**Kick-off: solar floating monitoring buoy**

Water companies, fish farms and lake authorities ask us for readings from places with no mains or jetty. We need a moored, solar-powered buoy that measures the water, tags each reading with its position and sends it by the cellular network. We build to order, usually one for one customer, about 30 a year.

**Measuring**
- Oxygen, turbidity, conductivity, pH, redox and chlorophyll, 300 to 500 mm below the surface.
- Six bought probes, each 22 mm across and 82 mm long, with M12 plug, 12 V and RS-485. Each must change without opening anything sealed.
- Usable readings for four weeks between visits, in water that grows algae.

**Power**
- 12 V. Planned readings and reports average 0.85 W. It must run 120 hours without sun and keep about half its charge.

**Afloat**
- Fresh water, strong sun, surfaces to 60 °C; ashore before ice.
- At most 1.5 m square in plan, for our trailer, and 45 kg without mooring line.
- Carries 150 N of customer's instruments and hanging chain.
- Heels less than 10° when someone presses 100 N on its outer edge.
- Survives a mooring pull of 1,130 N at 30° from plumb, and 580 N at 11.5° below level, from any side. The line must not foul the instruments.
- Amber lamp at least 450 mm above the water, and a matching place for a customer's sensor.
- IP67 above water; IP68 to 10 m for what lives below.

**Service**
- One person in a small boat draws and replaces the measuring instrument, with no loose parts to drop.
- The lamp's support, and whatever is opened, take a hand's 100 N undamaged.

**Cost**
- Aim at 4,500 euros to build, without probes, and no more than 8,000 euros of tooling.

Processes and suppliers are open.

The designer's answer:

## What the water and the hand ask for

Heights count from the lowest point of the mooring swivel. The buoy should weigh about 35 kg, or 50 kg with its payload. I estimate the waterline at 608 mm.

Energy: 0.85 W × 120 h = 102 Wh. A 12.8 V, 18 Ah lithium iron phosphate block holds 230 Wh, so 56% remains. A 60 W panel earns 60 Wh in one hour of full sun, against 20 Wh used a day. At 670 × 660 mm, that panel sets the size of the frame.

## Four small floats, not one hull

| Layout | Within 1.5 m | Verdict |
|---|---|---|
| One moulded hull, 1.3 m across | stable | a mould 1.3 m wide for 30 shots a year; one leak costs all the buoyancy |
| Two floats, 1.3 m long | stable | a long mould; a leak takes half the buoyancy, all on one side |
| Four equal floats, 620 × 370 mm | 1.31 m | one small mould, 120 shots a year |

The tooling limit decides for four. Together they hold an estimated 142 litres; with one flooded, 106 litres still carry 50 kg, but whether the buoy then stays upright isn't worked out yet. Their axes lie 470 mm from the centre. With about 0.13 m² of waterplane each, two opposite floats give 9,810 × 2 × 0.13 × 0.47² × sin 5° = 49 N m at 5° of heel.

Each float hangs on two M10 studs. A steel sleeve as long as the 34 mm ear takes the nut's force. One ear has a round hole; the other has a slot with 4 mm of play each way, because 550 mm of HDPE grows about 3.3 mm over 40 K. The 0.7 mm left is too little for the scatter of moulding shrinkage: the slot must be longer.

## Rods that carry the floats

A fully sunk float lifts with 348 N, or 174 N a stud. From stud to clamp is 243 mm, so the rod sees 42 N m. Stainless tube of 16 × 2.5 has a section modulus of 312 mm³, or 309 across the pin hole: about 137 MPa at the clamp, under the 205 MPa yield of 316. A 12 × 1.5 tube would see 365 MPa and bend.

The rods cross one above the other and are held in acetal blocks under the frame. One block serves both levels, turned over.

## Where the mooring pulls

- **On the guard's foot:** 568 N level × 538 mm is 306 N m, about 1 kN on each of two M5 threads in plastic.
- **Bridle from the frame's sides:** less heel, but the line sweeps across the instruments as the buoy swings.
- **Eye below everything:** chosen.

Four stainless tubes, 12 × 1.5, run from the rod clamps to a pad eye under the centre. Their axes meet within 1 mm of the eye's lower bar, so they mainly pull and push. For a pull along a diagonal, one leg carries 861 N (17 MPa) or is pressed with 553 N; it buckles at about 3.9 kN. The eye is the weak link. Hung straight on it, the swivel's jaw may bind on the eye's curved lower bar. A side pull of 568 N would then act at the swivel's ring, 79 mm below the eye's root: 45 N m and about 230 MPa, over the yield of 316. So an 8 mm shackle hangs between them. To turn round the bar it needs a mouth of 13 mm and has 16, and the swivel's pin lies across the shackle's. The swivel tilts freely to every side, and the pull acts 32 mm below the root: 18 N m, or about 93 MPa in the eye's two 10 mm bars. A level line passes about 50 mm below the guard.

## Clean probes at 400 mm

A sonde hung on a cable would swing into the mooring, so it hangs on two rods in a fixed, perforated guard. Its probe faces are at 207 mm, 400 mm under water. The guard is open below, so the optical probes see free water and silt falls through.

Antifouling copper slows growth but does not clear a window. A rotating arm does: a foam pad for the windows, a brush for bulbs and conductivity cell.

| Wiper | N m |
|---|---|
| Allowed for pad and brush | 0.3 |
| Gear motor, rated, 10 rpm | 1.0 |
| Driver's current limit | 1.5 |
| Gears bear | 2.0 |

The shaft runs in two plastic bushes behind two lip seals of a pressure type, rated for 3 bar; plain ones bear about 0.5 bar, and 10 m of water presses with 1 bar. The motor's rated torque leaves 0.7 N m for their drag, which is to be measured. A magnet and Hall switch park the arm. Each probe plugs into its own potted socket, so the sonde stays shut when one is changed.

## A lid that makes power

The panel covers a 570 mm square frame and hinges behind its rear rim. Two captive screws hold it shut. Two 50 N gas springs end its travel at 79°; there they act 207 mm from the hinge and give 20.7 N m, against about 2 N m of weight. Alone they would give way to about 28 N on the panel's edge. So a locking shroud on the right one catches on the end of its tube when the panel is up, and is pushed back by hand to lower it. A hand's 100 N on the edge, 665 mm from the hinge, puts 231 N on the shroud. With the spring's own 50 N that makes 281 N on the ball studs and about 320 N on each rivet of the bracket, or 53 MPa in the rim's 1.5 mm wall.

Two posts put the lamp's lens 570 mm above the water and leave a second plate free for the customer. A 100 N pull gives 24.7 N m at the upper screw hole: 23 MPa in 25 × 25 × 2 tube.

## Materials and processes at 30 a year

| Pieces | Material | Process | What it asks |
|---|---|---|---|
| Floats | HDPE, 4 mm | rotational moulding, cast shells | 2° draft, round corners, parting at mid-width |
| Rails, legs | 6063 slotted profile | sawn, legs tapped | square cuts, no welding |
| Tray, plates, brackets | 5052, 2 and 3 mm | laser, some bent | two sheet thicknesses |
| Rods, cage | 316 tube and plate | sawn, laser, TIG | vents in closed tubes |
| Clamps, sonde body | acetal | milled, turned | bar sizes |
| Guard | PVC pipe | sawn, drilled, cemented | turned flange |
| Covers | acrylic, 3 mm | laser | room to grow in EPDM channels |
| Wiper arm | PA12 | powder printing | reamed bore |
| Logger and sonde boards | FR4 | etched, placed | round board in the sonde |

The float mould is the main shaped tool; the cost aim rules out injection moulds for the rest.

Bought: panel, battery, charge controller, regulator, modem, antennas, lamp, polycarbonate box, gear motor, probes and sockets, hinges, gas springs (one with its lock fitted), pad eye, shackle and swivel.

## Leads that let the lid and sonde go

Panel and sonde unplug at two M12 sockets in the box's wall, coded differently so they cannot be swapped. The switch, lamp and two antenna leads pass glands. On each board, plugs share a size only where they share a pin-out. The sonde's lead has a loop inside, so its cap draws off.

## Building and servicing

Tray, legs and lower rails go together first, then covers, upper rails and corner plates. Guard, rods and cage seats follow from below; box, battery and sonde from above. Panel, floats, cage, shackle and swivel come last.

To draw the sonde: untie the cord between panel and front float, undo the captive screws, lift the panel until its lock catches, unplug the sonde, slacken two wing nuts, turn the hanger 25° and lift.

## Check against the brief

| Target | Verdict |
|---|---|
| Probes 300 to 500 mm deep | met by estimate: 400 mm, about 430 with payload |
| Probe change without opening the sonde | met |
| Four weeks clean | to be tested |
| Position and cellular reports | modem with GNSS and antennas drawn; reception to be tested |
| 120 h without sun | not shown: 56% left at 0.85 W, half at 0.96 W; lamp, conversion losses and ageing must be shown to fit in that 0.11 W |
| 1.5 m square | met: 1.31 m at most |
| 45 kg | about 35 kg estimated; to be weighed |
| 150 N payload | afloat, yes; tray to be tested at a single point |
| Heel under 10° | about 7° for 65 N m; to be tested |
| Sun, surfaces to 60 °C | not met yet: float slots too short; over 40 K the covers outgrow the frame by 1.0 mm, all the room they have, and must be cut smaller; ageing and heat in the box to be tested |
| Mooring pulls | not met: at 580 N the buoy may turn over; at 1,130 N, 979 N down and 490 N of laden weight exceed the floats' 1,393 N, so the box goes under: floats must grow, or the box be proved for it; legs and eye hold by the sums above; eye, seats, tray and joints to be proof-loaded, the eye with a pull along the shackle's pin, which bends it most; fatigue of welds and rods in waves to be calculated |
| Line clear of instruments | met for a level line, 50 mm below the guard; whatever a customer hangs lower than the eye would be in the line's sweep, so it must end higher |
| Lamp 450 mm up, spare place | met by estimate: 570 mm, about 540 with payload |
| IP67, IP68 to 10 m | to be tested: the shaft seals are rated for 3 bar, against 1 bar at 10 m, and we drill the box ourselves |
| One-person service, no loose parts | no loose parts: met only while the wing nuts are just slackened, so the studs' ends must be staked; reach from a small boat to be tested |
| 100 N on lamp support and open panel | post holds; the lock keeps the panel up by the sum above; panel rim, lock and spring stops to be tested |
| 4,500 euros, 8,000 tooling | not costed, to be priced before release; served by one float mould, laser-cut plates and stock profile |

Trade-offs I accept, but for the first, third and last, which are still open:
- The low eye makes side pull heel the buoy: 120 N m at 20° (estimate) over 0.51 m is about 230 N. The 580 N case, 568 N × 0.51 m = 290 N m, is not covered: the buoy may turn over.
- The cage is no stand: set down on it, the buoy tips over. On the trailer and in the workshop it sits on a timber trestle with a padded saddle under each float, 560 mm high at left and right and 576 mm at front and rear. Those floats' undersides are at 483 and 499 mm, so the swivel hangs 77 mm clear of the ground.
- Until the lock has caught, about 28 N on the open panel's edge shuts it, onto hands or heads. It needs stronger springs or a lock that catches earlier; the model has neither.
- Lamp and posts can shade the rear cells, and the rim masks the position antenna's sky to 25° on one side.
- Stainless sleeves bear on the aluminium tray, which is above the water in normal use but is splashed. Anodising isn't in the model yet; the protection has to be settled.

The gravest miss, and it holds up the release: a buoy that the 580 N pull does not turn over. Either its righting moment must grow from about 120 N m to more than 290 N m, or the pull must act higher, still clear of the instruments. Which of the two, and with what floats and cage, has to be worked out; the model that follows doesn't have it.

design.py (build123d, millimetres) builds the pieces and their assembly, and ends with product, the parts list, where each made piece names the folder of its shop programs. Its other words: bodies: what moves as one, the first standing still; joins: how the copies of a body hold; joints: a tree, each at 0 in the pose drawn; after: joints that move first; holds_by: the pair that keeps a setting, or hand, or load; stops: copies that meet at the end of a range; loops: pins that close a linkage; cables: drawn only; order: each copy with the way it comes from, and how far; show: about six seconds of the product at work; comes_out: pulls right out; slack: loose by nature, but captive; bends: pressed aside as the other moves; carries: the load of its use; yearly: how many are made in a year; spec: the ratings, loads, sizes and flows of such a product; drives: what moves each axis. Part 1 of 4:

FILE: design.py
"""Solar water-monitoring buoy: four floats on crossed rods, a covered frame under a hinged panel, a wiped sonde in a guard, and a cage that takes the mooring below them all."""
import functools
import math

from build123d import *


# Blind rivet, as sold
RIVET_D = 4  # body diameter
RIVET_GRIP, SHORT_GRIP = 5.0, 3.5  # stacks that its two lengths are drawn set in
RIVET_HEAD = 8.4  # head diameter
RIVET_RIM = 0.59  # thickness of the head's rim, over the sheet
RIVET_CROWN = 1.7  # height of the head over the sheet
RIVET_SINK = 0.0  # depth of the 120 degree countersink, 0 for a dome head
RIVET_BULB = 5.8  # diameter of the set blind end
RIVET_MANDREL = 2.45  # mandrel diameter

# Cable gland, as sold
GLAND_D = 16  # entry thread, major diameter
GLAND_TL = 8  # length of the entry thread, from the hexagon
GLAND_RING = 1  # sealing ring under the hexagon, squeezed
GLAND_S = 19  # spanner size of body and dome nut
GLAND_H = 23  # height above the panel, tightened
GLAND_HEX = 5.5  # top of the body's hexagon above the panel
GLAND_NECK = 16.1  # neck inside the dome nut
GLAND_SEAL = 13.2  # outside of the seal
GLAND_CMAX = 10  # thickest cable
GLAND_NS = 22  # spanner size of the locknut
GLAND_NT = 5  # thickness of the locknut
GLAND_PANEL = 2  # panel between sealing ring and locknut, as drawn

# M12 wall socket and its cable plug, as sold
SOCKET_FLANGE, SOCKET_FACE, SOCKET_TAIL, SOCKET_CUPS = 20, 4, 15, 4  # flange diameter and height, M16 tail, solder ends
SOCKET_CORE, SOCKET_DEEP, SOCKET_NUT, SOCKET_NUT_T = 8.4, 9, 19, 3  # insert, room for the plug, nut across flats and its thickness
PLUG_REACH, PLUG_RING, PLUG_RING_L, PLUG_BODY, PLUG_L = 8.5, 20, 14, 19, 55  # thread length, grip ring, body, length in all

# Hexagon standoff, as sold
PILLAR_M = 4  # both threads, major diameter
PILLAR_PITCH = 0.7  # thread pitch
PILLAR_L = 40  # length of the hexagon, the height that it gives
PILLAR_STUD = 8  # stud length
PILLAR_AF = 7  # width across flats
PILLAR_DEPTH = 8  # female thread depth

# Gear motor, as sold
MOTOR_D = 37  # gearbox diameter
MOTOR_GEARS = 26.5  # gearbox length
MOTOR_CAN = 34.5  # motor diameter
MOTOR_CAN_L = 30.8  # motor length behind the gearbox
MOTOR_OFF = 7  # shaft from the gearbox's middle
MOTOR_SHAFT = 6  # shaft diameter
MOTOR_FLAT = 5.5  # shaft over its flat
MOTOR_SHAFT_L = 21  # shaft's end from the front
MOTOR_FLAT_L = 12  # length of the flat
MOTOR_BOSS = 12  # boss round the shaft, diameter
MOTOR_BOSS_H = 6  # boss height
MOTOR_RING = 31  # circle of the six M3 threads, diameter
MOTOR_ENCODER = 0  # length of the encoder, 0 without

# Gas spring, as sold
STAY_L, STAY_STROKE, STAY_ROD, STAY_TUBE, STAY_BODY = 565, 250, 6, 15, 280  # between the balls when extended, stroke, rod, tube and its length
STAY_BALL, STAY_RISE, STAY_HEX, STAY_THREAD = 8, 9, 8, 6  # ball, its middle above the seat, flats, length of the M5 stud
STAY_HEAD, STAY_SHANK, STAY_END = 13, 8, 16  # socket, its shank, ball's middle to the shank's end
LOCK_D, LOCK_BORE, LOCK_COLLAR, LOCK_PLAY = 18, 16, 5.5, 2  # locking shroud, its collar on the shank, and its distance from the tube's end at full length

# Take-apart hinge, as sold
HINGE_L, HINGE_LEAF, HINGE_T, HINGE_OUT = 60, 24, 2, 4.5  # length, leaf from the axis, its thickness, its back from the axis
HINGE_KNUCKLE, HINGE_PIN, HINGE_PLAY, HINGE_HOLES = 8, 4, 0.2, (20, 16)  # holes to each side of the middle, and from the axis
CLIP_D, CLIP_GROOVE, CLIP_T = 7, 3.2, 0.6  # E-clip DIN 6799

# Slotted spring pins ISO 8752, as sold
PIN_D, PIN_L, ROD_PIN_D = 2, 16, 4  # in the wiper, and through the rods
PIN_WALL, PIN_CHAMFER, PIN_SLOT = 0.2, 0.2, 0.12  # over the diameter

# Floats: length along x, seam in the plane y = 0, handle up
FLOAT_L, FLOAT_D, FLOAT_AT, CROWN_R = 620, 370, 470, 420
FLOAT_WALL, FLOAT_DRAFT, MELT_R = 4, 2, 1.5  # the melt rounds the corners inside
EDGE_R, ROOT_R, DISH_EDGE_R, GRIP_EDGE_R = 13, 14, 20, 7
EAR_T, EAR_HOLE = 34, 15
EAR_SLOT = 22  # one ear locates the float; the slot in the other takes up the scatter of the shrinkage and the growth in the sun
POCKET_X, POCKET_TOP, POCKET_LEAN, POCKET_SPLAY, POCKET_R = 242, 60, 23, 12, 40
HANDLE_T, RECESS_Z, RECESS_L, RECESS_LEAN, RECESS_SPLAY = 30, 110, 116, 30, 7
GRIP_L, GRIP_H, GRIP_Z, GRIP_R = 84, 24, 146, 10
DISH_R, DISH_SWEEP, DISH_DEPTH, DISH_TILT = 400, 2500, 18, 7
LABEL_L, LABEL_H, LABEL_Z, LABEL_DEPTH = 80, 30, 54, 0.7
WITNESS_D, WITNESS_AT, WITNESS_TILT, WITNESS_TURN = 14, (75, -162, 73), 19, 8  # the round mark of a mould insert, beside the label field
SEAM_H, SEAM_W = 0.6, 2
VENT_ANGLE, PLUG_D, PLUG_H, PLUG_EDGE_R = 30, 12, 9, 4
VENT_D, PLUG_SHANK = 8, 6
NOSE_R = (CROWN_R**2 - (FLOAT_L / 2) ** 2 - (CROWN_R - FLOAT_D / 2) ** 2) / (2 * CROWN_R - FLOAT_L)  # tangent to the crown
VENT = Pos(NOSE_R - FLOAT_L / 2, 0, 0) * Rot(0, VENT_ANGLE - 90, 0) * Pos(0, 0, NOSE_R)

# Frame of 20 x 20 profile with slot 6 and a core for M5
PROFILE, PROFILE_R, SLOT, FRAME_W, LEG_L = 20, 1.5, 6.2, 570, 190
SLOT_LIP, SLOT_ROOM, SLOT_DEPTH, PROFILE_WEB, CORE_D, LEG_THREAD = 1.6, 11, 6, 1.5, 4.2, 18
FRAME_Z = 698  # above the bottom of the swivel's eye
RAIL_L, RAIL_AT, FRAME_TOP = FRAME_W - 2 * PROFILE, (FRAME_W - PROFILE) / 2, FRAME_Z + LEG_L
SIDES = (0, 90, 180, 270)  # front, right, rear, left
THIN, THICK = 2, 3  # the two aluminium sheets
CLEAR = {3: 3.4, 4: 4.5, 5: 5.5, 6: 6.6}  # clearance holes
PITCH = {3: 0.5, 4: 0.7, 5: 0.8, 6: 1, 10: 1.5, 12: 1.5, 14: 1.5, 16: 1.5, 94: 2}
COVER_T, COVER_LAP, GASKET_GROOVE, GASKET_DEPTH, GASKET_BARB = 3, 4, 2.2, 4.5, 0.6  # the covers have room to grow in the sun
COVER_L, COVER_H = RAIL_L + 2 * COVER_LAP, LEG_L - 2 * PROFILE + 2 * COVER_LAP
COVER_Z = FRAME_Z + LEG_L / 2
TRAY_W, TRAY_Z, DRAIN_D = FRAME_W - 4, FRAME_Z - THIN, 12
CROSS_RAILS, RAIL_SCREWS, CROSS_SCREWS = (-170, 0), (-170, 0, 170), (-250, -110, 110, 250)
DRAINS = [(x, y) for x in (-220, -85, 90) for y in (-225, 225)] + [(-220, 0), (-85, 0)]
CORNER_SCREW, PANEL_SCREW, PLATE_RIM = 235, (321, 245), 10

# Rods, which cross one above the other under the legs
ROD_D, ROD_PITCH = 16, 2 * RAIL_AT
ROD_WALL, SPIGOT_L, COLLAR_L, WELD_BEVEL, ROD_VENT = 2.5, 15, 8, 1.5, 3
COLLAR_D = 15.8  # ground with its weld, so that the clamps slide over both
STUD_D, STUD_L, EAR_WASHER, EAR_WASHER_T = 10, 53, 30, 2.5
STUD_THREAD, CENTRE_D = 20, 3
EAR_SLEEVE_D, EAR_SLEEVE_BORE = 14, 11
EAR_AT = COLLAR_L + EAR_WASHER_T
ROD_L = 2 * (FLOAT_AT - EAR_T / 2 - EAR_AT)
CLAMP_L, CLAMP_BAR, CLAMP_BORE, CLAMP_WALL, CLAMP_EDGE, CLAMP_AT = 38, 40, 16.2, 4, 0.5, 227
CLAMP_SCREWS = [(-10, 18), (10, 18)]
CLAMP_SLEEVE_D, CLAMP_SLEEVE_BORE, CLAMP_SLEEVE_HOLE = 12, 7, 12.2
CLAMP_RELIEF = 0.3  # the block is lower than its sleeves by more than it grows in summer
CLAMP_NEAR = ROD_D / 2 + CLAMP_WALL
UPPER_ROD_Z = TRAY_Z - CLAMP_NEAR
LOWER_ROD_Z = UPPER_ROD_Z - ROD_D

# Solar panel, 36 cells
PANEL_L, PANEL_W, PANEL_H, PANEL_LIP = 670, 660, 35, 9
CELL_COLUMNS, CELL_ROWS, CELL_L, CELL_W, CELL_GAP, CELL_T, RIBBON_W, RIBBON_PITCH = 4, 9, 156, 66, 4, 0.3, 2, 56
CORD_HOLE, CORD_HOLE_X, CORD_HOLE_Z = 5, 27, 14
MITRE_SEAM, CRIMP_D, CRIMP_DEPTH, CRIMP_IN, CRIMP_Z = 0.4, 3, 0.8, 12, 29
PANEL_WALL, PANEL_FLANGE, GLASS_T, JUNCTION, JUNCTION_AT = 1.5, 28, 4, (100, 80, 18), (0, 250)
RIVET_NUT_HOLE, RIVET_NUT_HEAD, RIVET_NUT_L = 7, 1, 12
PANEL_Z = FRAME_TOP + THICK + RIVET_NUT_HEAD
GLASS_BED, GLASS_ROOM = 0.5, 1.5  # silicone on its faces and round its edge
GLASS_TOP, GLASS_GROOVE = PANEL_H - PANEL_WALL - GLASS_BED, GLASS_T + 2 * GLASS_BED
PANEL_ROOM = PANEL_H - GLASS_GROOVE - 3 * PANEL_WALL  # clear height inside the rim

# The panel opens on two hinges behind its rear rim; a long gas spring on each side holds it up and ends its travel, and two captive screws hold it shut
HINGE_Y, HINGE_Z, UPSTAND_H = PANEL_W / 2 + HINGE_OUT, PANEL_Z + 29, 30
UPSTAND_AT = HINGE_Y + HINGE_OUT - RAIL_AT
STAY_X, STAY_Z, STAY_ON_PANEL, STAY_ON_RAIL = FRAME_W / 2 + 1 + STAY_RISE, FRAME_TOP - PROFILE / 2, -200, 120
STAY_BRACKET, STAY_RIVETS = (28, 24, 40), [(-17, -12), (-17, 12)]
STAY_SHUT, STAY_ARMS = STAY_ON_RAIL - STAY_ON_PANEL, [Vector(y - HINGE_Y, STAY_Z - HINGE_Z) for y in (STAY_ON_PANEL, STAY_ON_RAIL)]
STAY_SPREAD = math.acos((sum(arm.length**2 for arm in STAY_ARMS) - STAY_L**2) / (2 * math.prod(arm.length for arm in STAY_ARMS)))
PANEL_OPEN = math.degrees(STAY_SPREAD) - STAY_ARMS[0].get_angle(STAY_ARMS[1])
CAPTIVE_L, CAPTIVE_THREAD, CAPTIVE_WAIST, CAPTIVE_HEAD, CAPTIVE_HEAD_H, CAPTIVE_TURNS = 16, 6, 3.6, 16, 4, 8

# Posts, beacon and antennas
POST, POST_R, POST_L, POST_Y, POST_DROP = 25, 2, 282, 281, 4
POST_WALL, POST_SCREWS, SPACER_T, POST_PLUG, POST_PLUG_L = 2, (-6.5, 6.5), 12, 20, 30
POST_X, POST_Z, POST_SEAT = PANEL_L / 2 + SPACER_T + POST / 2, PANEL_Z - POST_DROP, PANEL_WALL + PANEL_ROOM / 2
POST_TOP = POST_Z + POST_L
BRACKET_L, BRACKET_H, BRACKET_W, BRACKET_R, BEND_R, SHEET_R, RIVET_HOLE, RIVETS = 60, 55, 40, 3, 2, 3, 4.1, (20, 42)
BEACON_IN, BEACON_D, BEACON_BASE, BEACON_H, BEACON_STEM, BEACON_PLUG = 24, 62, 8, 54, 26, 30
BEACON_CAP, BEACON_RING, BEACON_SUNK = 9, 32, 5
BEACON_X = POST_X - POST / 2 - BEACON_IN
SLEEVE_OD, SLEEVE_L, SLEEVE_Z, TIES = 16, 104, FRAME_Z + 282, (10, 94)
SLEEVE_X = POST_X - POST / 2 - SLEEVE_OD / 2
ANTENNA_Y, ANTENNA_D, ANTENNA_H = 356, 8, 270
PUCK_X, PUCK_Y, PUCK_D, PUCK_H, AERIAL_STUD, AERIAL_NECK = 70, 378, 44, 14, 14, 12  # the rim masks the sky to 25 degrees on one side
OUTLETS, OUTLET_Z, SWITCH_AT = (0, PUCK_X, 200), FRAME_Z + 150, (225, FRAME_Z + 80)  # in the rear cover: three glands and the switch

# Sealed box and what it holds, from the middle of its underside
BOX = Pos(sum(CROSS_RAILS) / 2, 0, FRAME_Z + PROFILE)
BOX_W, BOX_L, BOX_H, LID_H, BOX_WALL, BOX_RIM, RIM_T, BOX_R, BOSS_H = 300, 400, 110, 22, 3, 12, 10, 10, 10
BOX_SIDE = BOX_W / 2 - BOX_RIM
LID_T, LID_SEAL, LID_GROOVE = 4, 3, 2.3
LID_SCREWS = [(x * (BOX_W / 2 - 6), y) for x in (-1, 1) for y in (-170, 0, 170)] + [(0, y * (BOX_L / 2 - 6)) for y in (-1, 1)]
LUG_T, LUGS = 4, [(x - BOX.position.X, y) for x in CROSS_RAILS for y in (-213, 213)]
BOSSES = [(x, y) for x in (-118, 118) for y in (-168, -20, 168)]
GLAND_Z, GLAND_HOLE, BREATHER_Y = 60, 16.2, -45
INLETS, GLANDS = {"panel": -125, "sonde": 40}, {"switch": 70, "beacon": 100, "position": 130, "radio": 160}  # plugged, and led through
MOUNT_W, MOUNT_L, MOUNT_Z, MOUNT_NOTCH = 260, 360, BOX_WALL + BOSS_H, (28, 24)
DECK = MOUNT_Z + THIN
BATTERY, BATTERY_Y, BATTERY_PLAY, BATTERY_POSTS, BATTERY_POST_L = (181, 167, 77), -80, 2, 72, 10
BATTERY_POST_W, BATTERY_POST_SUNK, BATTERY_POST_FOOT, RING_L, RING_T, RING_BARREL = 12, 6, (16, 16, 3), 18, 0.8, 4.6
PAD_L, PAD_W, PAD_T, PAD_SQUEEZE, PAD_PITCH = 160, 40, 8, 2, 100
BATTERY_Z = BOX_WALL + PAD_T - PAD_SQUEEZE / 2  # two pads under it share what the one above it bears
STRAP_IN, STRAP_FOOT, STRAP_SCREW = BATTERY[0] + 6, 28, 112
STRAP_H = BATTERY_Z + BATTERY[2] + PAD_T - PAD_SQUEEZE - DECK
UNIT_EAR = 3
UNITS = {  # middle, body, screws
    "controller": ((-62, 126), (100, 66, 26), [(x, y) for x in (-57, 57) for y in (-22, 22)]),
    "modem": ((42, 145), (64, 46, 24), [(-15, -29), (15, 29)]),
    "regulator": ((-48, 48), (46, 30, 18), [(-30, 0), (30, 0)]),
    "fuse": ((-108, 42), (20, 40, 20), [(0, -27), (0, 27)]),
}
TERMINAL, TERMINAL_PITCH, TERMINAL_Z, SMA_L, SMA_PITCH = (6, 10, 7), 14, 9, 10, 30
UNIT_SCREWS = [(at[0] + x, at[1] + y) for at, _, holes in UNITS.values() for x, y in holes]
STRAP_SCREWS = [(-STRAP_SCREW, BATTERY_Y), (STRAP_SCREW, BATTERY_Y)]
CLINCH = {4: (5.4, 7.9, 2), 5: (6.4, 8.7, 2), 6: (8.7, 11, 4)}  # hole, body, height
BOARD_T, PLUG_PITCH, SOCKET_H, MATED_H = 1.6, 2.5, 7, 10  # JST XH connectors
PLUG_SIZES = {2: "Two-pin", 3: "Three-pin", 4: "Four-pin", 5: "Five-pin", 6: "Six-pin"}  # on each board, only sockets with the same pin-out share a size
LOGGER_L, LOGGER_W, LOGGER_AT, LOGGER_STANDOFF, STANDOFF_D = 110, 80, (56, 66), 10, 4.2
LOGGER_HOLES = [(x, y) for x in (-50, 50) for y in (-35, 35)]
LOGGER_PORTS = {  # x, y, turn, pins
    "supply": (-49, 17, 90, 2), "regulator": (-49, -12, 90, 5), "modem": (-8, 34, 0, 4),
    "beacon": (26, 34, 0, 3), "switch": (40, 4, 90, 6), "sonde": (34, -26, 90, 4),
}
LOGGER = BOX * Pos(*LOGGER_AT, MOUNT_Z + LOGGER_STANDOFF)

# Guard and hanger
WELL = Pos(170, 0, 0)
GUARD_Z, GUARD_D, GUARD_WALL, GUARD_HOLE, GUARD_ROWS, GUARD_HOLES = 158, 125, 3, 24, (30, 65, 100, 135, 240, 380), 8
FLANGE_D, FLANGE_T, HUB_D, FLANGE_H, FLANGE_SEAT, CEMENT_GAP, FLANGE_CIRCLE = 170, 15, 138, 40, 6, 0.2, 153
GUARD_L, WELL_D = TRAY_Z - FLANGE_SEAT - GUARD_Z, GUARD_D - 2 * GUARD_WALL
GUARD_SCREWS, HANGER_SCREWS = (30, 150, 210, 330), (90, 270)
HANGER_W, HANGER_PITCH, HANGER_ROD, HANGER_THREAD, HANGER_TAP, HANGER_TURN = 34, 52, 160, 14, 16, 25

# Sonde of 100 x 388, tight to 10 m of water (IP68); its O-rings go in with silicone grease
SONDE_D, SONDE_L, SONDE_Z, SONDE_BORE, SONDE_SEAT, SEAT_PLAY = 100, 388, GUARD_Z + 17, 88, 90, 0.2
END_FLANGE, END_SPIGOT, END_SCREW, END_RING, END_GROOVE, END_GROOVE_W, LEAD_IN = 14, 26, 8, 18, 85.2, 4, 1
END_THREAD, PRY_D, PRY_W = 13, 95, 2.5
SONDE_MOUTH, MOUTH_L = 91.5, 12  # wider than the O-ring, which passes the screw holes untouched
NOSE_D, NOSE_L, NOSE_ROOT = 94, 12, 91  # M94 x 2 for the probe cage
CAGE_BORE, CAGE_THREAD, CAGE_ROWS = 92, 14, (30, 62, 94)
CENTRING_D, FOOT_LEAD, FOOT_LAND, CAP_LEAD = WELL_D - 1.5, 4, 4, 2  # a rim on the probe cage's foot and one on the cap centre the sonde in the guard
END_H, HEAD_H = END_FLANGE + END_SPIGOT, NOSE_L + END_FLANGE + END_SPIGOT
PROBE_D, PROBE_L, PROBE_Z, PROBE_CIRCLE, PROBE_RING = 22, 82, SONDE_Z + 32, 64, 14
PARK, BRUSH_BAY, PORT_STEP = 270, 120, 45  # at rest the pad stands between two probes, and the brush opposite, in a bay where its trailing tips spring free
BAY = PARK - 180
PORTS = [(BAY + way * (BRUSH_BAY / 2 + k * PORT_STEP)) % 360 for way in (1, -1) for k in range(3)[::way]]
PILLARS = END_SCREWS = (BAY, PORTS[1] + PORT_STEP / 2, PORTS[4] - PORT_STEP / 2)  # between the ports
BULB_D, TIP_DEPTH, CELL_SLOT = 10, 8, 6
PORT_NECK, PORT_NECK_H, PORT_FLAT, PORT_STEM, PORT_RING = 16, 6, 7, 16, 9  # a socket's neck with its flat, and its body, which is sealed like the column's pilot
PORT_SEAT, PORT_BORE, PORT_LEAD = PORT_STEM + 0.2, 14.5, 0.6
KEY_PLATE_D, KEY_PLATE_T, KEY_PLAY, KEY_CIRCLE, KEY_THREAD = 90, 2, 0.15, 76, 10
PORT_Z, SONDE_TOP = PROBE_Z + PROBE_L + PORT_NECK_H, SONDE_Z + SONDE_L
HEAD_Z, HEAD_TOP = PORT_Z + NOSE_L, PORT_Z + HEAD_H
CAGE_L, TUBE_L, TUBE_SEAT_L = HEAD_Z - SONDE_Z, SONDE_TOP - HEAD_Z - 2 * END_FLANGE, END_SPIGOT + 2
CAP_THREAD = 12
COLUMN_D, COLUMN_L, PILOT_D, PILOT_L, PILOT_PLAY, PILOT_RING, PILOT_GROOVE, PILOT_GROOVE_W, STEM_D, STEM_ROOT = 26, 91, 18, 7.5, 0.1, 4, 15, 2.65, 14, 11.8
COLUMN_BORE, SEAL_D, SEAL_W, BUSH_D, BUSH_L, BUSH_FLANGE, BUSH_T, BUSH_ROOM = 7.7, 16, 7, 8, 8, 12, 1, 12.5
COLUMN_AF, COLUMN_FLAT, SEAL_SEAT = 24, 10, 2 * SEAL_W + 0.5  # two seals in line, packed with grease
COLUMN_Z, BUSH_SEAT, BUSH_DEPTH = PORT_Z - COLUMN_L, SEAL_SEAT + 1.5, 10
ARM_Z, ARM_HUB, ARM_HUB_H, ARM_R, ARM_W, ARM_T, ARM_PLAY, ARM_PIN = SONDE_Z + 8, 18, 20, 43, 9, 8, 0.2, 13
SHAFT_D, SHAFT_PLAY, SHAFT_L, SHAFT_EDGE, STUB_D, SEAL_LEAD = 6, 0.04, 183, 0.4, 5.5, 15
COUPLING_D, COUPLING_L, COUPLING_EDGE, COUPLING_Z, COUPLING_PIN, COUPLING_SCREW = 20, 32, 0.5, HEAD_TOP + 1.3, 10, 26
SHAFT_PINS = (ARM_PIN, COUPLING_Z + COUPLING_PIN - ARM_Z)
MAGNET_D, MAGNET_T, MAGNET_Z, MAGNET_POCKET = 4, 2, 4, (4.1, 2.2)
PILLAR_CIRCLE, PILLAR_THREAD, HALL_THREAD = 64, PILLAR_STUD + 2, 10
MOTOR_PLATE_D, MOTOR_Z = 76, HEAD_TOP + PILLAR_L + THIN
MOTOR_L, MOTOR_TAG, MOTOR_SCREWS = MOTOR_GEARS + MOTOR_CAN_L, 11, (30, 150, 210, 330)
HALL_AT, HALL_SIZE, HALL_SCREW = 18, (12, 20, 8), 6.5
SONDE_BOARD_D, SONDE_PORT_R, SONDE_BOARD_Z = 76, 30.5, MOTOR_Z + 2 * PILLAR_L
SONDE_PORTS = {**{f"probe {k + 1}": (a, 4) for k, a in enumerate((150, 180, 244, 296, 0, 30))}, "hall": (60, 3), "cable": (118, 5), "motor": (270, 2)}
WIPE_L, WIPE_W, WIPE_T, WIPE_PRESS, WIPE_SUNK, BRUSH_BASE = 18, 6, 5, 1, 2, 4
WIPE_Z = PROBE_Z + WIPE_PRESS - WIPE_T - ARM_Z
BRISTLE_L = PROBE_Z + TIP_DEPTH + 1 - ARM_Z - ARM_T  # reaches the bulbs' sides and the roof of the conductivity cell

# Mooring cage: four legs meet under the middle and put the swivel below the guard, so that a line which leads flat touches nothing
# It is no stand: ashore the buoy sits with its four floats on a trestle, and the cage hangs free.
STRUT_D, STRUT_WALL, STRUT_LEAN, STRUT_AT, STRUT_DRAIN = 12, 1.5, 29, 22, (3, 30)
CAGE_T, CAGE_HOLE, EYE_DISC = 4, 7.5, 72
SEAT_Z, SEAT_SIZE, SEAT_CORNER, SEAT_RIM = TRAY_Z - CLAMP_BAR - CAGE_T, 78, 24, 12
LUG_Z, LUG_PITCH = SEAT_Z - CAGE_T, 34
EYE_PLATE, EYE_WIRE, EYE_R, EYE_DROP = (32, 60, 3), 10, 17, 18
SWIVEL_PIN, SWIVEL_JAW, SWIVEL_DROP, SWIVEL_RING = 8, 12, 42, (18, 3.5, 14)  # the ring's radius, its wire's, and its middle below the thrust face
SHACKLE_D, SHACKLE_W, SHACKLE_EAR, SHACKLE_L = 8, 16, 9, 32  # wire and pin, mouth, thickness of an ear, and the bow's inside below the pin's middle
PIN_Z = SWIVEL_DROP + sum(SWIVEL_RING)
SHACKLE_Z = PIN_Z + SHACKLE_L - SWIVEL_PIN / 2
EYE_Z = SHACKLE_Z + EYE_DROP + EYE_R - EYE_WIRE / 2 - SHACKLE_D / 2

UP, DOWN = (Align.CENTER, Align.CENTER, Align.MIN), (Align.CENTER, Align.CENTER, Align.MAX)
CUT = Mode.SUBTRACT
OVER = Rot(180, 0, 0)


def tan(angle):
    return math.tan(math.radians(angle))


def polar(r, angle):
    return r * math.cos(math.radians(angle)), r * math.sin(math.radians(angle))


def radial(angle, r, z):
    """A place on a cylinder of radius r, with its z pointing outward."""
    return Rot(0, 0, angle) * Pos(r, 0, z) * Rot(0, 90, 0)


def turned(*outline):
    """A solid of revolution about z from its outline (radius, z)."""
    with BuildPart() as part:
        with BuildSketch(Plane.XZ):
            Polygon(*outline, align=None)
        revolve(axis=Axis.Z)
    return part.part


def drilled(d, depth):
    """The room that a drill leaves below z = 0, with its point."""
    return turned((0, 1), (d / 2, 1), (d / 2, -depth), (0, -depth - d / 2 / tan(59)))


def tapped(d, depth):
    """A blind tapped hole below z = 0, drilled three pitches deeper than its thread."""
    core, floor = (d - PITCH[d]) / 2, -depth - 3 * PITCH[d]
    return turned((0, 1), (d / 2, 1), (d / 2, -depth), (core, -depth), (core, floor), (0, floor - core / tan(59)))


def creases(part):
    """The edges at which two faces meet at an angle."""
    beside = {}
    for face in part.faces():
        for edge in face.edges():
            beside.setdefault(edge, []).append(face)
    return [e for e, f in beside.items() if len(f) == 2 and f[0].normal_at(e @ 0.5).get_angle(f[1].normal_at(e @ 0.5)) > 10]


# ---------------------------------------------------------------- floats and rods


def float_profile(inset):
    """The lower half of the float's outline: a crown arc between two nose arcs."""
    tip, belly = FLOAT_L / 2 - inset, inset - FLOAT_D / 2
    crown, nose = Vector(0, CROWN_R - FLOAT_D / 2), Vector(FLOAT_L / 2 - NOSE_R, 0)
    meet = crown + (nose - crown).normalized() * (CROWN_R - inset)
    with BuildSketch(Plane.XZ) as half:
        with BuildLine():
            RadiusArc((-tip, 0), (-meet.X, meet.Y), inset - NOSE_R)
            ThreePointArc((-meet.X, meet.Y), (0, belly), meet)
            RadiusArc(meet, (tip, 0), inset - NOSE_R)
            Line((tip, 0), (-tip, 0))
        make_face()
    return half.sketch


def ear_pocket():
    """The scallop beside an ear, with a leaning back and a short roof."""
    far = FLOAT_D / 2 + 30
    with BuildPart() as pocket:
        with BuildSketch(Plane.XZ.offset(EAR_T / 2)) as face:
            Polygon((POCKET_X - far * tan(POCKET_LEAN), -far), (FLOAT_L, -far), (FLOAT_L, POCKET_TOP), (POCKET_X + POCKET_TOP * tan(POCKET_LEAN), POCKET_TOP), align=None)
            fillet(face.vertices().group_by(Axis.Y)[-1].sort_by(Axis.X)[0], POCKET_R)
        extrude(amount=far, dir=(-tan(POCKET_SPLAY), -1, tan(FLOAT_DRAFT)))
        fillet([e for e in pocket.faces().sort_by(Axis.Y)[-1].edges() if e.center().X < FLOAT_L - 1 and e.center().Z > 1 - far], ROOT_R)
    return pocket.part


def handle_recess():
    """The trough on one side of the handle, which widens and falls outward."""
    far = FLOAT_D / 2
    with BuildPart() as recess:
        for out in (0, far):
            half, low = RECESS_L / 2 + out * tan(RECESS_SPLAY), RECESS_Z - out * tan(FLOAT_DRAFT)
            with BuildSketch(Plane.XZ.offset(HANDLE_T / 2 + out)):
                Polygon((-half, low), (half, low), (half + far * tan(RECESS_LEAN), low + far), (-half - far * tan(RECESS_LEAN), low + far), align=None)
        loft(ruled=True)
        fillet([e for e in recess.edges() if e.center().Z < RECESS_Z + 0.75 * far and e.center().Y > -0.75 * far], ROOT_R)
    return recess.part


def side_dish(inset):
    """What hollows the float's flank: an arc swept about a far, nearly upright axis."""
    with BuildPart() as dish:
        with Locations(Rot(-DISH_TILT, 0, 0) * Pos(0, DISH_DEPTH - DISH_R - DISH_SWEEP - FLOAT_D / 2, 0)):
            Torus(DISH_SWEEP, DISH_R + inset)
    return dish.part


def label_field():
    """The sunk rectangle in the dish."""
    floor = side_dish(LABEL_DEPTH)
    with BuildPart() as field:
        with BuildSketch(Plane.XZ):
            with Locations((0, LABEL_Z)):
                RectangleRounded(LABEL_L, LABEL_H, 3)
        extrude(amount=FLOAT_D / 2)
        add(floor, mode=Mode.INTERSECT)
    return field.part


def witness_mark(inset):
    """The flat that a mould insert leaves; the wall follows it."""
    with BuildPart() as mark:
        with Locations(Pos(*WITNESS_AT) * Rot(0, 0, WITNESS_TURN) * Rot(90 - WITNESS_TILT, 0, 0) * Pos(0, 0, -LABEL_DEPTH - inset)):
            Cylinder((WITNESS_D + inset) / 2, FLOAT_WALL, align=UP)
    return mark.part


def both_flanks(*cutters):
    return [*cutters, *(mirror(c, Plane.XZ) for c in cutters)]


@functools.cache
def float_body(inset):
    """The float's solid form, or with an inset the room inside it."""
    pocket, recess = (offset(c, inset) if inset else c for c in (ear_pocket(), handle_recess()))
    hollows = both_flanks(pocket, mirror(pocket, Plane.YZ), recess)
    profile, dishes = float_profile(inset), both_flanks(side_dish(inset))
    with BuildPart() as body:
        revolve(profile, Axis.X)
        add(hollows, mode=CUT)
        fillet(creases(body.part), EDGE_R - inset)
        add(dishes, mode=CUT)
        fillet(creases(body.part), DISH_EDGE_R - inset)
        with BuildSketch(Plane.XZ):
            with Locations((0, GRIP_Z)):
                RectangleRounded(GRIP_L + 2 * inset, GRIP_H + 2 * inset, GRIP_R + inset)
        extrude(amount=HANDLE_T, both=True, mode=CUT)
        fillet(creases(body.part), GRIP_EDGE_R - inset)
        with BuildSketch(Plane.XZ):  # each ear hole is a closed tube through the air chamber
            with Locations((-ROD_PITCH / 2, 0)):
                Circle(EAR_HOLE / 2 + inset)
            with Locations((ROD_PITCH / 2, 0)):
                SlotOverall(EAR_SLOT + 2 * inset, EAR_HOLE + 2 * inset)
        extrude(amount=EAR_T, both=True, mode=CUT)
        if inset:
            fillet(creases(body.part), MELT_R)
    return body.part


@functools.cache
def float_skin():
    """The float's outside, with its label fields, the insert's mark and the bead that the mould's parting leaves all round it."""
    form, marks, high, low = float_body(0), [*both_flanks(label_field()), witness_mark(0)], float_profile(-SEAM_H), float_profile(2 * SEAM_H)
    with BuildPart() as bead:
        extrude(high, SEAM_W / 2, both=True)
        extrude(low, SEAM_W, both=True, mode=CUT)
        mirror(about=Plane.XY)
    with BuildPart() as skin:
        add(form)
        add(marks, mode=CUT)
        add(bead.part)
    return skin.part


def make_float():
    skin, room = float_skin(), float_body(FLOAT_WALL) - witness_mark(FLOAT_WALL)
    with BuildPart() as part:
        add(skin)
        add(room, mode=CUT)
        with Locations(VENT):
            CounterSinkHole(VENT_D / 2, PLUG_D / 2, 2 * FLOAT_WALL, 90)
    return part.part


def make_vent_plug():
    cone = (PLUG_D - VENT_D) / 2
    with BuildPart() as part:
        with BuildSketch(Plane.XZ) as half:
            Polygon((0, -PLUG_SHANK), (VENT_D / 2 - 0.5, -PLUG_SHANK), (VENT_D / 2, 0.5 - PLUG_SHANK), (VENT_D / 2, -cone), (PLUG_D / 2, 0), (PLUG_D / 2, PLUG_H), (0, PLUG_H), align=None)
            fillet(half.vertices().group_by(Axis.Y)[-1].sort_by(Axis.X)[-1], PLUG_EDGE_R)
        revolve(axis=Axis.Z)
    return part.part


ROD_PIN_HOLES = [Pos(x, 0, 0) * radial(270, ROD_D / 2, 0) for x in (-CLAMP_AT, CLAMP_AT)]


def make_cross_rod():
    with BuildPart() as part:
        with BuildSketch(Plane.YZ):
            Circle(ROD_D / 2)
            Circle(ROD_D / 2 - ROD_WALL, mode=CUT)
        extrude(amount=ROD_L / 2, both=True)
        Cylinder(ROD_VENT / 2, ROD_D, align=DOWN, mode=CUT)  # lets out the air when the ends are welded
        with Locations(*ROD_PIN_HOLES):
            Hole(ROD_PIN_D / 2)  # level, where bending does not stress the wall
    return part.part


def make_rod_end():
    """The collar's bevel is the groove for the weld; the stud ends in M10."""
    spigot, collar, stud, tip = ROD_D / 2 - ROD_WALL - 0.1, COLLAR_D / 2, STUD_D / 2, COLLAR_L + STUD_L
    return turned((0, -SPIGOT_L), (spigot - 1, -SPIGOT_L), (spigot, 1 - SPIGOT_L), (spigot, 0), (collar - WELD_BEVEL, 0), (collar, WELD_BEVEL), (collar, COLLAR_L), (stud, COLLAR_L),
                  (stud, tip - 1), (stud - 1, tip), (CENTRE_D / 2, tip), (0, tip - CENTRE_D / 2 / tan(30)))


def spacer_tube(across, bore, length):
    with BuildPart() as part:
        with BuildSketch():
            Circle(across / 2)
            Circle(bore / 2, mode=CUT)
        extrude(amount=length)
    return part.part


def make_ear_sleeve():
    """Stands between the ear's two washers and takes the nut's force, so that the ear is held but not crushed"""
    return spacer_tube(EAR_SLEEVE_D, EAR_SLEEVE_BORE, EAR_T)


def make_clamp_sleeve():
    """Stands between cage seat and tray, so that the screw's preload runs through metal only"""
    return spacer_tube(CLAMP_SLEEVE_D, CLAMP_SLEEVE_BORE, CLAMP_BAR)


def make_rod_clamp():
    """A block that is pinned to its rod and sits on two sleeves; turned over, it holds the lower rod"""
    with BuildPart() as part:
        with BuildSketch(Plane.YZ):
            with Locations((CLAMP_BAR / 2 - CLAMP_NEAR, CLAMP_NEAR - CLAMP_BAR / 2)):
                Rectangle(CLAMP_BAR, CLAMP_BAR)
            Circle(CLAMP_BORE / 2, mode=CUT)
        extrude(amount=CLAMP_L / 2, both=True)
        split(bisect_by=Plane.XY.offset(CLAMP_NEAR - CLAMP_RELIEF), keep=Keep.BOTTOM)
        chamfer(part.edges().filter_by(GeomType.CIRCLE), CLAMP_EDGE)
        with Locations(*CLAMP_SCREWS):
            Hole(CLAMP_SLEEVE_HOLE / 2)
        with Locations(radial(270, CLAMP_NEAR, 0)):
            Hole(ROD_PIN_D / 2)
    return part.part


# ---------------------------------------------------------------- frame


def profile_section():
    web = PROFILE_WEB / math.sqrt(2)
    face, lip, floor = PROFILE / 2, PROFILE / 2 - SLOT_LIP, PROFILE / 2 - SLOT_DEPTH
    flank = [(face + 1, SLOT / 2), (lip, SLOT / 2), (lip, SLOT_ROOM / 2), (SLOT_ROOM / 2 + web, SLOT_ROOM / 2), (floor, floor - web)]
    with BuildSketch() as section:
        RectangleRounded(PROFILE, PROFILE, PROFILE_R)
        with PolarLocations(0, 4):
            Polygon(*flank, *[(x, -y) for x, y in flank[::-1]], align=None, mode=CUT)
        Circle(CORE_D / 2, mode=CUT)
    return section.sketch


def make_rail():
    section = profile_section()
    with BuildPart() as part:
        extrude(section, RAIL_L / 2, both=True)
    return part.part


def make_leg():
    section = profile_section()
    with BuildPart() as part:
        extrude(section, LEG_L)
        with Locations(OVER, Pos(0, 0, LEG_L)):
            Hole(5 / 2, LEG_THREAD)  # M5
    return part.part


def gasket_outline():
    """The rubber channel that holds a cover in a slot; its mouth is at x = 0, and two barbs catch behind the slot's lips"""
    half = SLOT / 2
    flank = [(-GASKET_DEPTH, GASKET_GROOVE / 2), (0, GASKET_GROOVE / 2), (0, half), (-SLOT_LIP, half), (-SLOT_LIP, half + GASKET_BARB), (-SLOT_LIP - 2, half), (0.5 - SLOT_DEPTH, half), (-SLOT_DEPTH, half - 0.5)]
    return flank + [(x, -y) for x, y in flank[::-1]]


def gasket(length):
    with BuildPart() as part:
        with BuildSketch():
            Polygon(*gasket_outline(), align=None)
        extrude(amount=length / 2, both=True)
    return part.part


def make_rail_gasket():
    return gasket(RAIL_L)


def make_leg_gasket():
    return gasket(LEG_L)


def make_cover():
    with BuildPart() as part:
        with BuildSketch():
            RectangleRounded(COVER_L, COVER_H, 2)
        extrude(amount=COVER_T)
    return part.part


def make_rear_cover():
    plain = make_cover()
    with BuildPart() as part:
        add(plain)
        with Locations(*[(x, OUTLET_Z - COVER_Z) for x in OUTLETS]):
            Hole(GLAND_HOLE / 2)
        with Locations((SWITCH_AT[0], SWITCH_AT[1] - COVER_Z)):
            Hole(12.2 / 2)  # for the M12 bush of the main switch
    return part.part


def on_sides(*spots):
    """The same spots, given for the front, on all four sides."""
    return [Rot(0, 0, side) * Pos(*spot) for side in SIDES for spot in spots]


LEGS = on_sides((-RAIL_AT, -RAIL_AT))
TRAY_SCREWS = on_sides(*[(x, -RAIL_AT) for x in RAIL_SCREWS]) + [Pos(x, y) * Rot(0, 0, 90) for x in CROSS_RAILS for y in CROSS_SCREWS]
CLAMP_BOLTS = on_sides(*[(at + x, y - RAIL_AT) for at in (-CLAMP_AT, CLAMP_AT) for x, y in CLAMP_SCREWS])


def make_tray():
    """The floor that ties the lower rails and the legs together"""
    with BuildPart() as part:
        with BuildSketch():
            RectangleRounded(TRAY_W, TRAY_W, SHEET_R)
            with Locations(*LEGS, *TRAY_SCREWS, *[WELL * Pos(*polar(FLANGE_CIRCLE / 2, a)) for a in GUARD_SCREWS + HANGER_SCREWS]):
                Circle(CLEAR[5] / 2, mode=CUT)
            with Locations(*CLAMP_BOLTS):
                Circle(CLINCH[6][0] / 2, mode=CUT)
            with Locations(*DRAINS):
                Circle(DRAIN_D / 2, mode=CUT)
            with Locations(WELL):
                Circle(WELL_D / 2, mode=CUT)
        extrude(amount=THIN)
    return part.part


RAIL_REACH = CORNER_SCREW - RAIL_AT
CORNER_HOLES, CAPTIVE_AT = [(0, 0), (RAIL_REACH, 0), (0, RAIL_REACH)], (PANEL_SCREW[0] - RAIL_AT, PANEL_SCREW[1] - RAIL_AT)


def corner_plate_plan():
    back, (out, at) = RAIL_REACH - PLATE_RIM, CAPTIVE_AT
    with BuildSketch() as plan:
        Polygon((PLATE_RIM, PLATE_RIM), (back, PLATE_RIM), (back, -PLATE_RIM), (-PLATE_RIM, back), (out + PLATE_RIM, back), (out + PLATE_RIM, at + PLATE_RIM), align=None)
        fillet(plan.vertices(), SHEET_R)
        with Locations(*CORNER_HOLES):
            Circle(CLEAR[5] / 2, mode=CUT)
    return plan.sketch


def make_corner_plate():
    """Joins a front leg and two upper rails, and reaches out to the panel's flange"""
    plan = corner_plate_plan()
    with BuildPart() as part:
        extrude(plan, THICK)
        with Locations(CAPTIVE_AT):
            Hole(5 / 2)  # M5, which keeps the panel's screw captive
    return part.part


def hinge_plate_plan(reach):
    """A tee about the leg's axis, with a tongue that runs along +x to the given reach."""
    wing, tongue = PLATE_RIM - RAIL_REACH, HINGE_L / 2
    flank = [(-wing, PLATE_RIM), (-PLATE_RIM, PLATE_RIM), (-PLATE_RIM, wing), (PLATE_RIM, wing), (PLATE_RIM + wing - tongue, tongue), (reach, tongue)]
    with BuildSketch() as plan:
        Polygon(*[(x, -y) for x, y in flank], *flank[::-1], align=None)
        fillet(plan.vertices().filter_by(lambda v: v.X < reach - 1), SHEET_R)
        with Locations(*CORNER_HOLES, (0, -RAIL_REACH)):
            Circle(CLEAR[5] / 2, mode=CUT)
    return plan.sketch


def make_hinge_plate():
    """Joins a rear leg and two upper rails, and stands up behind the panel's rim to carry a hinge; it fits either side"""
    start, back = UPSTAND_AT - 2 * BRACKET_R, UPSTAND_AT + THICK
    plan = hinge_plate_plan(start)
    with BuildPart() as part:
        extrude(plan, THICK)
        with BuildSketch(Plane.XZ) as side:
            Polygon((start, 0), (back, 0), (back, UPSTAND_H), (UPSTAND_AT, UPSTAND_H), (UPSTAND_AT, THICK), (start, THICK), align=None)
            fillet(side.vertices().sort_by_distance((UPSTAND_AT, THICK))[0], BRACKET_R)
            fillet(side.vertices().sort_by_distance((back, 0))[0], BRACKET_R + THICK)
        extrude(amount=HINGE_L / 2, both=True)
        fillet(part.edges().filter_by(Axis.X).group_by(Axis.Z)[-1], SHEET_R)
        with Locations(*[Pos(0, y * HINGE_HOLES[0]) * radial(0, back, HINGE_Z - HINGE_HOLES[1] - FRAME_TOP) for y in (-1, 1)]):
            Hole(RIVET_HOLE / 2, 2 * THICK)
    return part.part


AERIAL_SPOTS = [(0, ANTENNA_Y - RAIL_AT), (PUCK_X, PUCK_Y - RAIL_AT)]


def make_antenna_plate():
    """Reaches from the rear upper rail out under the panel's rim"""
    rim, ((_, near), (_, far)) = PUCK_D / 2 + 2, AERIAL_SPOTS
    with BuildPart() as part:
        with BuildSketch() as plan:
            Polygon((-rim, -PLATE_RIM), (PUCK_X + rim, -PLATE_RIM), (PUCK_X + rim, far + rim), (PUCK_X - rim, far + rim), (-rim, near + PLATE_RIM), align=None)
            fillet(plan.vertices(), PLATE_RIM)
            with Locations((0, 0), (PUCK_X, 0)):
                Circle(CLEAR[5] / 2, mode=CUT)
            with Locations(*AERIAL_SPOTS):
                Circle(AERIAL_NECK / 2 + 0.2, mode=CUT)
        extrude(amount=THICK)
    return part.part


# ---------------------------------------------------------------- panel, posts, beacon and antennas

PANEL_NUTS = [Pos(x * PANEL_SCREW[0], -PANEL_SCREW[1], 0) * OVER for x in (-1, 1)]
POST_SEATS = [Pos(x * PANEL_L / 2, POST_Y, POST_SEAT) * Rot(0, 0, 180 * (x < 0)) for x in (-1, 1)]  # on the rim's outer face, with x pointing outward
HINGE_SEATS = [Pos(x * RAIL_AT, HINGE_Y, HINGE_Z - PANEL_Z) for x in (-1, 1)]
LEAF_HOLES = [Pos(x * HINGE_HOLES[0], 0, -HINGE_HOLES[1]) for x in (-1, 1)]
STAY_SIDES = {"right": 1, "left": -1}
STAY_SEATS = [Pos(x * (STAY_X + STAY_RISE), STAY_ON_PANEL, 0) * Rot(0, 0, 180 * (x > 0)) for x in STAY_SIDES.values()]
RIMS = [(side, (PANEL_L, PANEL_W)[side % 180 > 0] / 2, (PANEL_W, PANEL_L)[side % 180 > 0] / 2) for side in SIDES]  # turn, half length, distance from the middle


def make_panel_frame():
    with BuildPart() as part:
        Box(PANEL_L, PANEL_W, PANEL_H, align=UP)
        chamfer(part.edges().group_by(Axis.Z)[-1], 0.6)
        Box(PANEL_L - 2 * PANEL_FLANGE, PANEL_W - 2 * PANEL_FLANGE, PANEL_H, align=UP, mode=CUT)
        with Locations((0, 0, PANEL_WALL)):
            Box(PANEL_L - 2 * PANEL_WALL, PANEL_W - 2 * PANEL_WALL, PANEL_ROOM, align=UP, mode=CUT)
            Box(PANEL_L - 2 * PANEL_LIP, PANEL_W - 2 * PANEL_LIP, PANEL_H, align=UP, mode=CUT)
        with Locations((0, 0, GLASS_TOP + GLASS_BED)):
            Box(PANEL_L - 2 * PANEL_WALL, PANEL_W - 2 * PANEL_WALL, GLASS_GROOVE, align=DOWN, mode=CUT)
        with Locations(*PANEL_NUTS):
            Hole(RIVET_NUT_HOLE / 2, 2 * PANEL_WALL)
        with Locations(*[seat * radial(0, 0, z) for seat in POST_SEATS for z in POST_SCREWS]):
            Hole(CLEAR[6] / 2, 2 * PANEL_WALL)
        with Locations(*[Pos(x, -PANEL_W / 2, CORD_HOLE_Z) * Rot(90, 0, 0) for x in (-CORD_HOLE_X, CORD_HOLE_X)]):
            Hole(CORD_HOLE / 2, 2 * PANEL_WALL)
        with Locations(*[seat * at * radial(90, -HINGE_OUT, 0) for seat in HINGE_SEATS for at in LEAF_HOLES], *[seat * Pos(*at) * OVER for seat in STAY_SEATS for at in STAY_RIVETS]):
            Hole(RIVET_HOLE / 2, 2 * PANEL_WALL)
        with Locations(*[Rot(0, 0, side) * Pos(x * (half - CRIMP_IN), -out, CRIMP_Z) * Rot(90, 0, 0) for side, half, out in RIMS for x in (-1, 1)]):
            Hole(CRIMP_D / 2, CRIMP_DEPTH)  # where each rail is crimped onto its corner key
        with Locations(*[Rot(0, 0, side) * Pos(half, -out, PANEL_H) * Rot(0, 0, -45) for side, half, out in RIMS]):
            Box(4 * PANEL_LIP, MITRE_SEAM, 2 * MITRE_SEAM, mode=CUT)  # the mitres' seams, across the lip and down the corner
            Box(2 * MITRE_SEAM, MITRE_SEAM, PANEL_H, align=DOWN, mode=CUT)
    return part.part


def make_panel_cells():
    with BuildPart() as part:
        with BuildSketch(Plane.XY.offset(GLASS_TOP)):
            with GridLocations(CELL_L + CELL_GAP, CELL_W + CELL_GAP, CELL_COLUMNS, CELL_ROWS):
                Rectangle(CELL_L, CELL_W)
        extrude(amount=CELL_T)
    return part.part


def make_panel_ribbons():
    with BuildPart() as part:
        with BuildSketch(Plane.XY.offset(GLASS_TOP + CELL_T)):
            with GridLocations(CELL_L + CELL_GAP, 0, CELL_COLUMNS, 1):
                with GridLocations(RIBBON_PITCH, 0, 2, 1):
                    Rectangle(RIBBON_W, CELL_ROWS * (CELL_W + CELL_GAP) - CELL_GAP)
        extrude(amount=CELL_T)
    return part.part


def make_panel_laminate():
    with BuildPart() as part:
        with Locations((0, 0, GLASS_TOP)):
            Box(PANEL_L - 2 * (PANEL_WALL + GLASS_ROOM), PANEL_W - 2 * (PANEL_WALL + GLASS_ROOM), GLASS_T, align=DOWN)
    return part.part


def make_panel_bed():
    laminate = make_panel_laminate()
    with BuildPart() as part:
        with BuildSketch(Plane.XY.offset(GLASS_TOP + GLASS_BED)):
            Rectangle(PANEL_L - 2 * PANEL_WALL, PANEL_W - 2 * PANEL_WALL)
            Rectangle(PANEL_L - 2 * PANEL_LIP, PANEL_W - 2 * PANEL_LIP, mode=CUT)
        extrude(amount=-GLASS_GROOVE)
        add(laminate, mode=CUT)
    return part.part

def make_junction_box():
    with BuildPart() as part:
        with Locations((*JUNCTION_AT, GLASS_TOP - GLASS_T)):
            Box(*JUNCTION, align=DOWN)
        fillet(part.edges().filter_by(Axis.Z), 5)
    return part.part


def make_post():
    """Its -x wall faces the panel; tumbling breaks its sawn edges by 0.3."""
    with BuildPart() as part:
        with BuildSketch():
            RectangleRounded(POST, POST, POST_R)
            Rectangle(POST - 2 * POST_WALL, POST - 2 * POST_WALL, mode=CUT)
        extrude(amount=POST_L)
        with Locations(*[radial(180, POST / 2, POST_DROP + POST_SEAT + z) for z in POST_SCREWS]):
            Hole(CLEAR[6] / 2, 2 * POST_WALL)
        with Locations(*[radial(180, POST / 2, POST_L - z) for z in RIVETS]):
            Hole(RIVET_HOLE / 2, 2 * POST_WALL)
    return part.part


def make_post_spacer():
    """One on each side of the rim's thin wall; they lead the post's moment into the rim's two flanges"""
    with BuildPart() as part:
        Box(SPACER_T, POST, POST)
        with Locations(*[radial(0, SPACER_T / 2, z) for z in POST_SCREWS]):
            Hole(CLEAR[6] / 2)
    return part.part


def make_post_plug():
    """The nut in the post's foot; rain drains past it"""
    with BuildPart() as part:
        Box(POST_PLUG, POST_PLUG, POST_PLUG_L)
        with Locations(*[radial(180, POST_PLUG / 2, z) for z in POST_SCREWS]):
            Hole(6 / 2)  # M6
    return part.part


def bent_angle(length, height, width, sheet, r):
    """Its leg lies on x = 0, and its top at z = 0 points to -x."""
    with BuildPart() as part:
        with BuildSketch(Plane.XZ) as side:
            Polygon((0, 0), (-length, 0), (-length, -sheet), (-sheet, -sheet), (-sheet, -height), (0, -height), align=None)
            fillet(side.vertices().sort_by_distance((-sheet, -sheet))[0], r)
            fillet(side.vertices().sort_by_distance((0, 0))[0], r + sheet)
        extrude(amount=width / 2, both=True)
        fillet(part.edges().filter_by(Axis.Z).group_by(Axis.X)[0] + part.edges().filter_by(Axis.X).group_by(Axis.Z)[0], SHEET_R)
    return part.part


def make_stay_bracket():
    """Hangs from the panel's flange and carries a gas spring's ball stud"""
    blank = bent_angle(*STAY_BRACKET, THIN, BEND_R)
    with BuildPart() as part:
        add(blank)
        with Locations(*STAY_RIVETS):
            Hole(RIVET_HOLE / 2, 2 * THIN)
        with Locations(radial(0, 0, STAY_Z - PANEL_Z)):
            Hole(CLINCH[5][0] / 2, 2 * THIN)
    return part.part


def make_top_plate():
    blank = bent_angle(BRACKET_L, BRACKET_H, BRACKET_W, THICK, BRACKET_R)
    with BuildPart() as part:
        add(blank)
        with Locations(*[radial(0, 0, -z) for z in RIVETS]):
            Hole(RIVET_HOLE / 2, 2 * THICK)
    return part.part


def make_beacon_plate():
    plain = make_top_plate()
    with BuildPart() as part:
        add(plain)
        with Locations((-BEACON_IN, 0, 0)):
            Hole(GLAND_HOLE / 2)  # for the beacon's M16 stem
    return part.part


def make_beacon_stem():
    return turned((0, -BEACON_STEM - 8), (6, -BEACON_STEM - 8), (6, -BEACON_STEM), (7, -BEACON_STEM), (7, -12), (8, -11), (8, 2), (11, 2), (11, BEACON_SUNK), (0, BEACON_SUNK))


def make_beacon_base():
    r, stem = BEACON_D / 2, make_beacon_stem()
    blank = turned((0, 0), (r - 1, 0), (r, 1), (r, BEACON_BASE), (0, BEACON_BASE))
    with BuildPart() as part:
        add(blank)
        add(stem, mode=CUT)
    return part.part


def make_beacon_lens():
    r = BEACON_D / 2
    with BuildPart() as part:
        with Locations((0, 0, BEACON_H)):
            Cylinder(r - 1, BEACON_H - BEACON_BASE, align=DOWN)
            Cylinder(r, BEACON_CAP, align=DOWN)  # the cap's lip
            fillet(part.edges().group_by(Axis.Z)[-1], 7)
            Torus(BEACON_RING / 2, 1, mode=CUT)
        with Locations((0, 0, BEACON_BASE)):
            Cylinder(r - 5, BEACON_H - BEACON_BASE - 4, align=UP, mode=CUT)
        with Locations(*[(0, 0, BEACON_BASE + z) for z in range(6, 36, 7)]):
            Torus(r - 1.5, 1.5)  # Fresnel rings
    return part.part


def make_beacon_lamp():
    with BuildPart() as part:
        with BuildSketch(Plane.XY.offset(BEACON_BASE)):
            RegularPolygon(14, 6)
        extrude(amount=30)
        with Locations(*[radial(a + 30, 12, BEACON_BASE + z) for a in range(0, 360, 60) for z in (10, 21)]):
            Box(5, 5, 3)
    return part.part


def make_beacon_plug():
    return turned((0, -BEACON_PLUG), (5, -BEACON_PLUG), (8, 8 - BEACON_PLUG), (8, -12), (9, -11), (9, 0), (6, 0), (6, -9), (0, -9))


def make_cable_sleeve():
    with BuildPart() as part:
        with BuildSketch():
            Circle(SLEEVE_OD / 2)
            Circle(SLEEVE_OD / 2 - 1.5, mode=CUT)
        extrude(amount=SLEEVE_L)
    return part.part


def make_cable_tie():
    touch = math.degrees(math.asin((POST - SLEEVE_OD) / SLEEVE_OD))
    nose = [Vector(SLEEVE_X - POST_X, 0) + Vector(*polar(SLEEVE_OD / 2, a)) for a in (90 + touch, 180, 270 - touch)]
    half = POST / 2
    with BuildPart() as part:
        with BuildSketch():
            with BuildLine():
                Polyline(nose[2], (-half, -half), (half, -half), (half, half), (-half, half), nose[0])
                ThreePointArc(*nose)
            inner = make_face()
            offset(amount=1)
            add(inner, mode=CUT)
        extrude(amount=1.8, both=True)
        with Locations((0, half + 2.5, 0)):
            Box(6, 4, 6)
    return part.part


def make_antenna():
    r, neck = ANTENNA_D / 2, AERIAL_NECK / 2
    return turned((0, -AERIAL_STUD), (neck, -AERIAL_STUD), (neck, 0), (11, 0), (11, 6), (7, 12), (7, 34), (r, 40), (r, ANTENNA_H - 1), (r - 1, ANTENNA_H), (0, ANTENNA_H))


def make_position_antenna():
    r, neck = PUCK_D / 2, AERIAL_NECK / 2
    return turned((0, -AERIAL_STUD), (neck, -AERIAL_STUD), (neck, 0), (r, 0), (r, PUCK_H - 6), (r - 2, PUCK_H - 2), (r - 7, PUCK_H), (0, PUCK_H))


def make_main_switch():
    with BuildPart() as part:
        with Locations((0, 0, -COVER_T)):
            Box(18, 30, 24, align=DOWN)
            fillet(part.edges().filter_by(Axis.Z), 2)
            Cylinder(6, 10, align=UP)
        Cylinder(2.5, 22, align=UP)
    return part.part


def make_switch_boot():
    sleeve = turned((6, 0), (7.5, 0), (7.5, 9), (4.5, 14), (4, 25), (0, 25), (0, 22.5), (2.7, 22.5), (2.7, 8), (6, 8))
    with BuildPart() as part:
        with BuildSketch():
            RegularPolygon(8, 6, major_radius=False)
            Circle(6, mode=CUT)
        extrude(amount=5)
        add(sleeve)
    return part.part


# ---------------------------------------------------------------- sealed box


def in_box_wall(y):
    return Pos(BOX_SIDE, y, GLAND_Z) * Rot(0, 90, 0)


def box_plan(grow):
    with BuildSketch() as plan:
        RectangleRounded(2 * (BOX_SIDE + grow), BOX_L + 2 * (grow - BOX_RIM), BOX_R + grow)
    return plan.sketch


def make_box():
    wall, rim, room, groove, land = (box_plan(g) for g in (0, BOX_RIM, -BOX_WALL, 2.5, -1.5))
    with BuildPart() as part:
        extrude(wall, BOX_H)
        extrude(Pos(0, 0, BOX_H) * rim, -RIM_T)
        with BuildSketch():
            with Locations(*[(x, y - math.copysign(15, y)) for x, y in LUGS]):
                SlotCenterToCenter(30, PROFILE, rotation=90)
        extrude(amount=LUG_T)
        extrude(Pos(0, 0, BOX_WALL) * room, BOX_H, mode=CUT)
        with BuildSketch(Plane.XY.offset(BOX_H)):
            add(groove)
            add(land, mode=CUT)
        extrude(amount=-LID_GROOVE, mode=CUT)
        with Locations(*[(x, y, MOUNT_Z) for x, y in BOSSES]):
            Cylinder(6, BOSS_H, align=DOWN)
            Hole(2, BOSS_H - 0.5)
        with Locations(*[(x, y, BOX_H) for x, y in LID_SCREWS]):
            Hole(2, RIM_T)
        with Locations(*[(x, y, LUG_T) for x, y in LUGS]):
            Hole(CLEAR[5] / 2, LUG_T)
        with Locations(*[in_box_wall(y) for y in (*INLETS.values(), *GLANDS.values(), BREATHER_Y)]):
            Hole(GLAND_HOLE / 2, 2 * BOX_WALL)
    return part.part


def make_box_lid():
    wall, rim, room = (box_plan(g) for g in (0, BOX_RIM, -BOX_WALL))
    with BuildPart() as part:
        extrude(wall, LID_H)
        fillet(part.edges().group_by(Axis.Z)[-1], 4)
        extrude(rim, LID_T)
        extrude(room, LID_H - BOX_WALL, mode=CUT)
        with Locations(*LID_SCREWS):
            Hole(CLEAR[4] / 2)
    return part.part
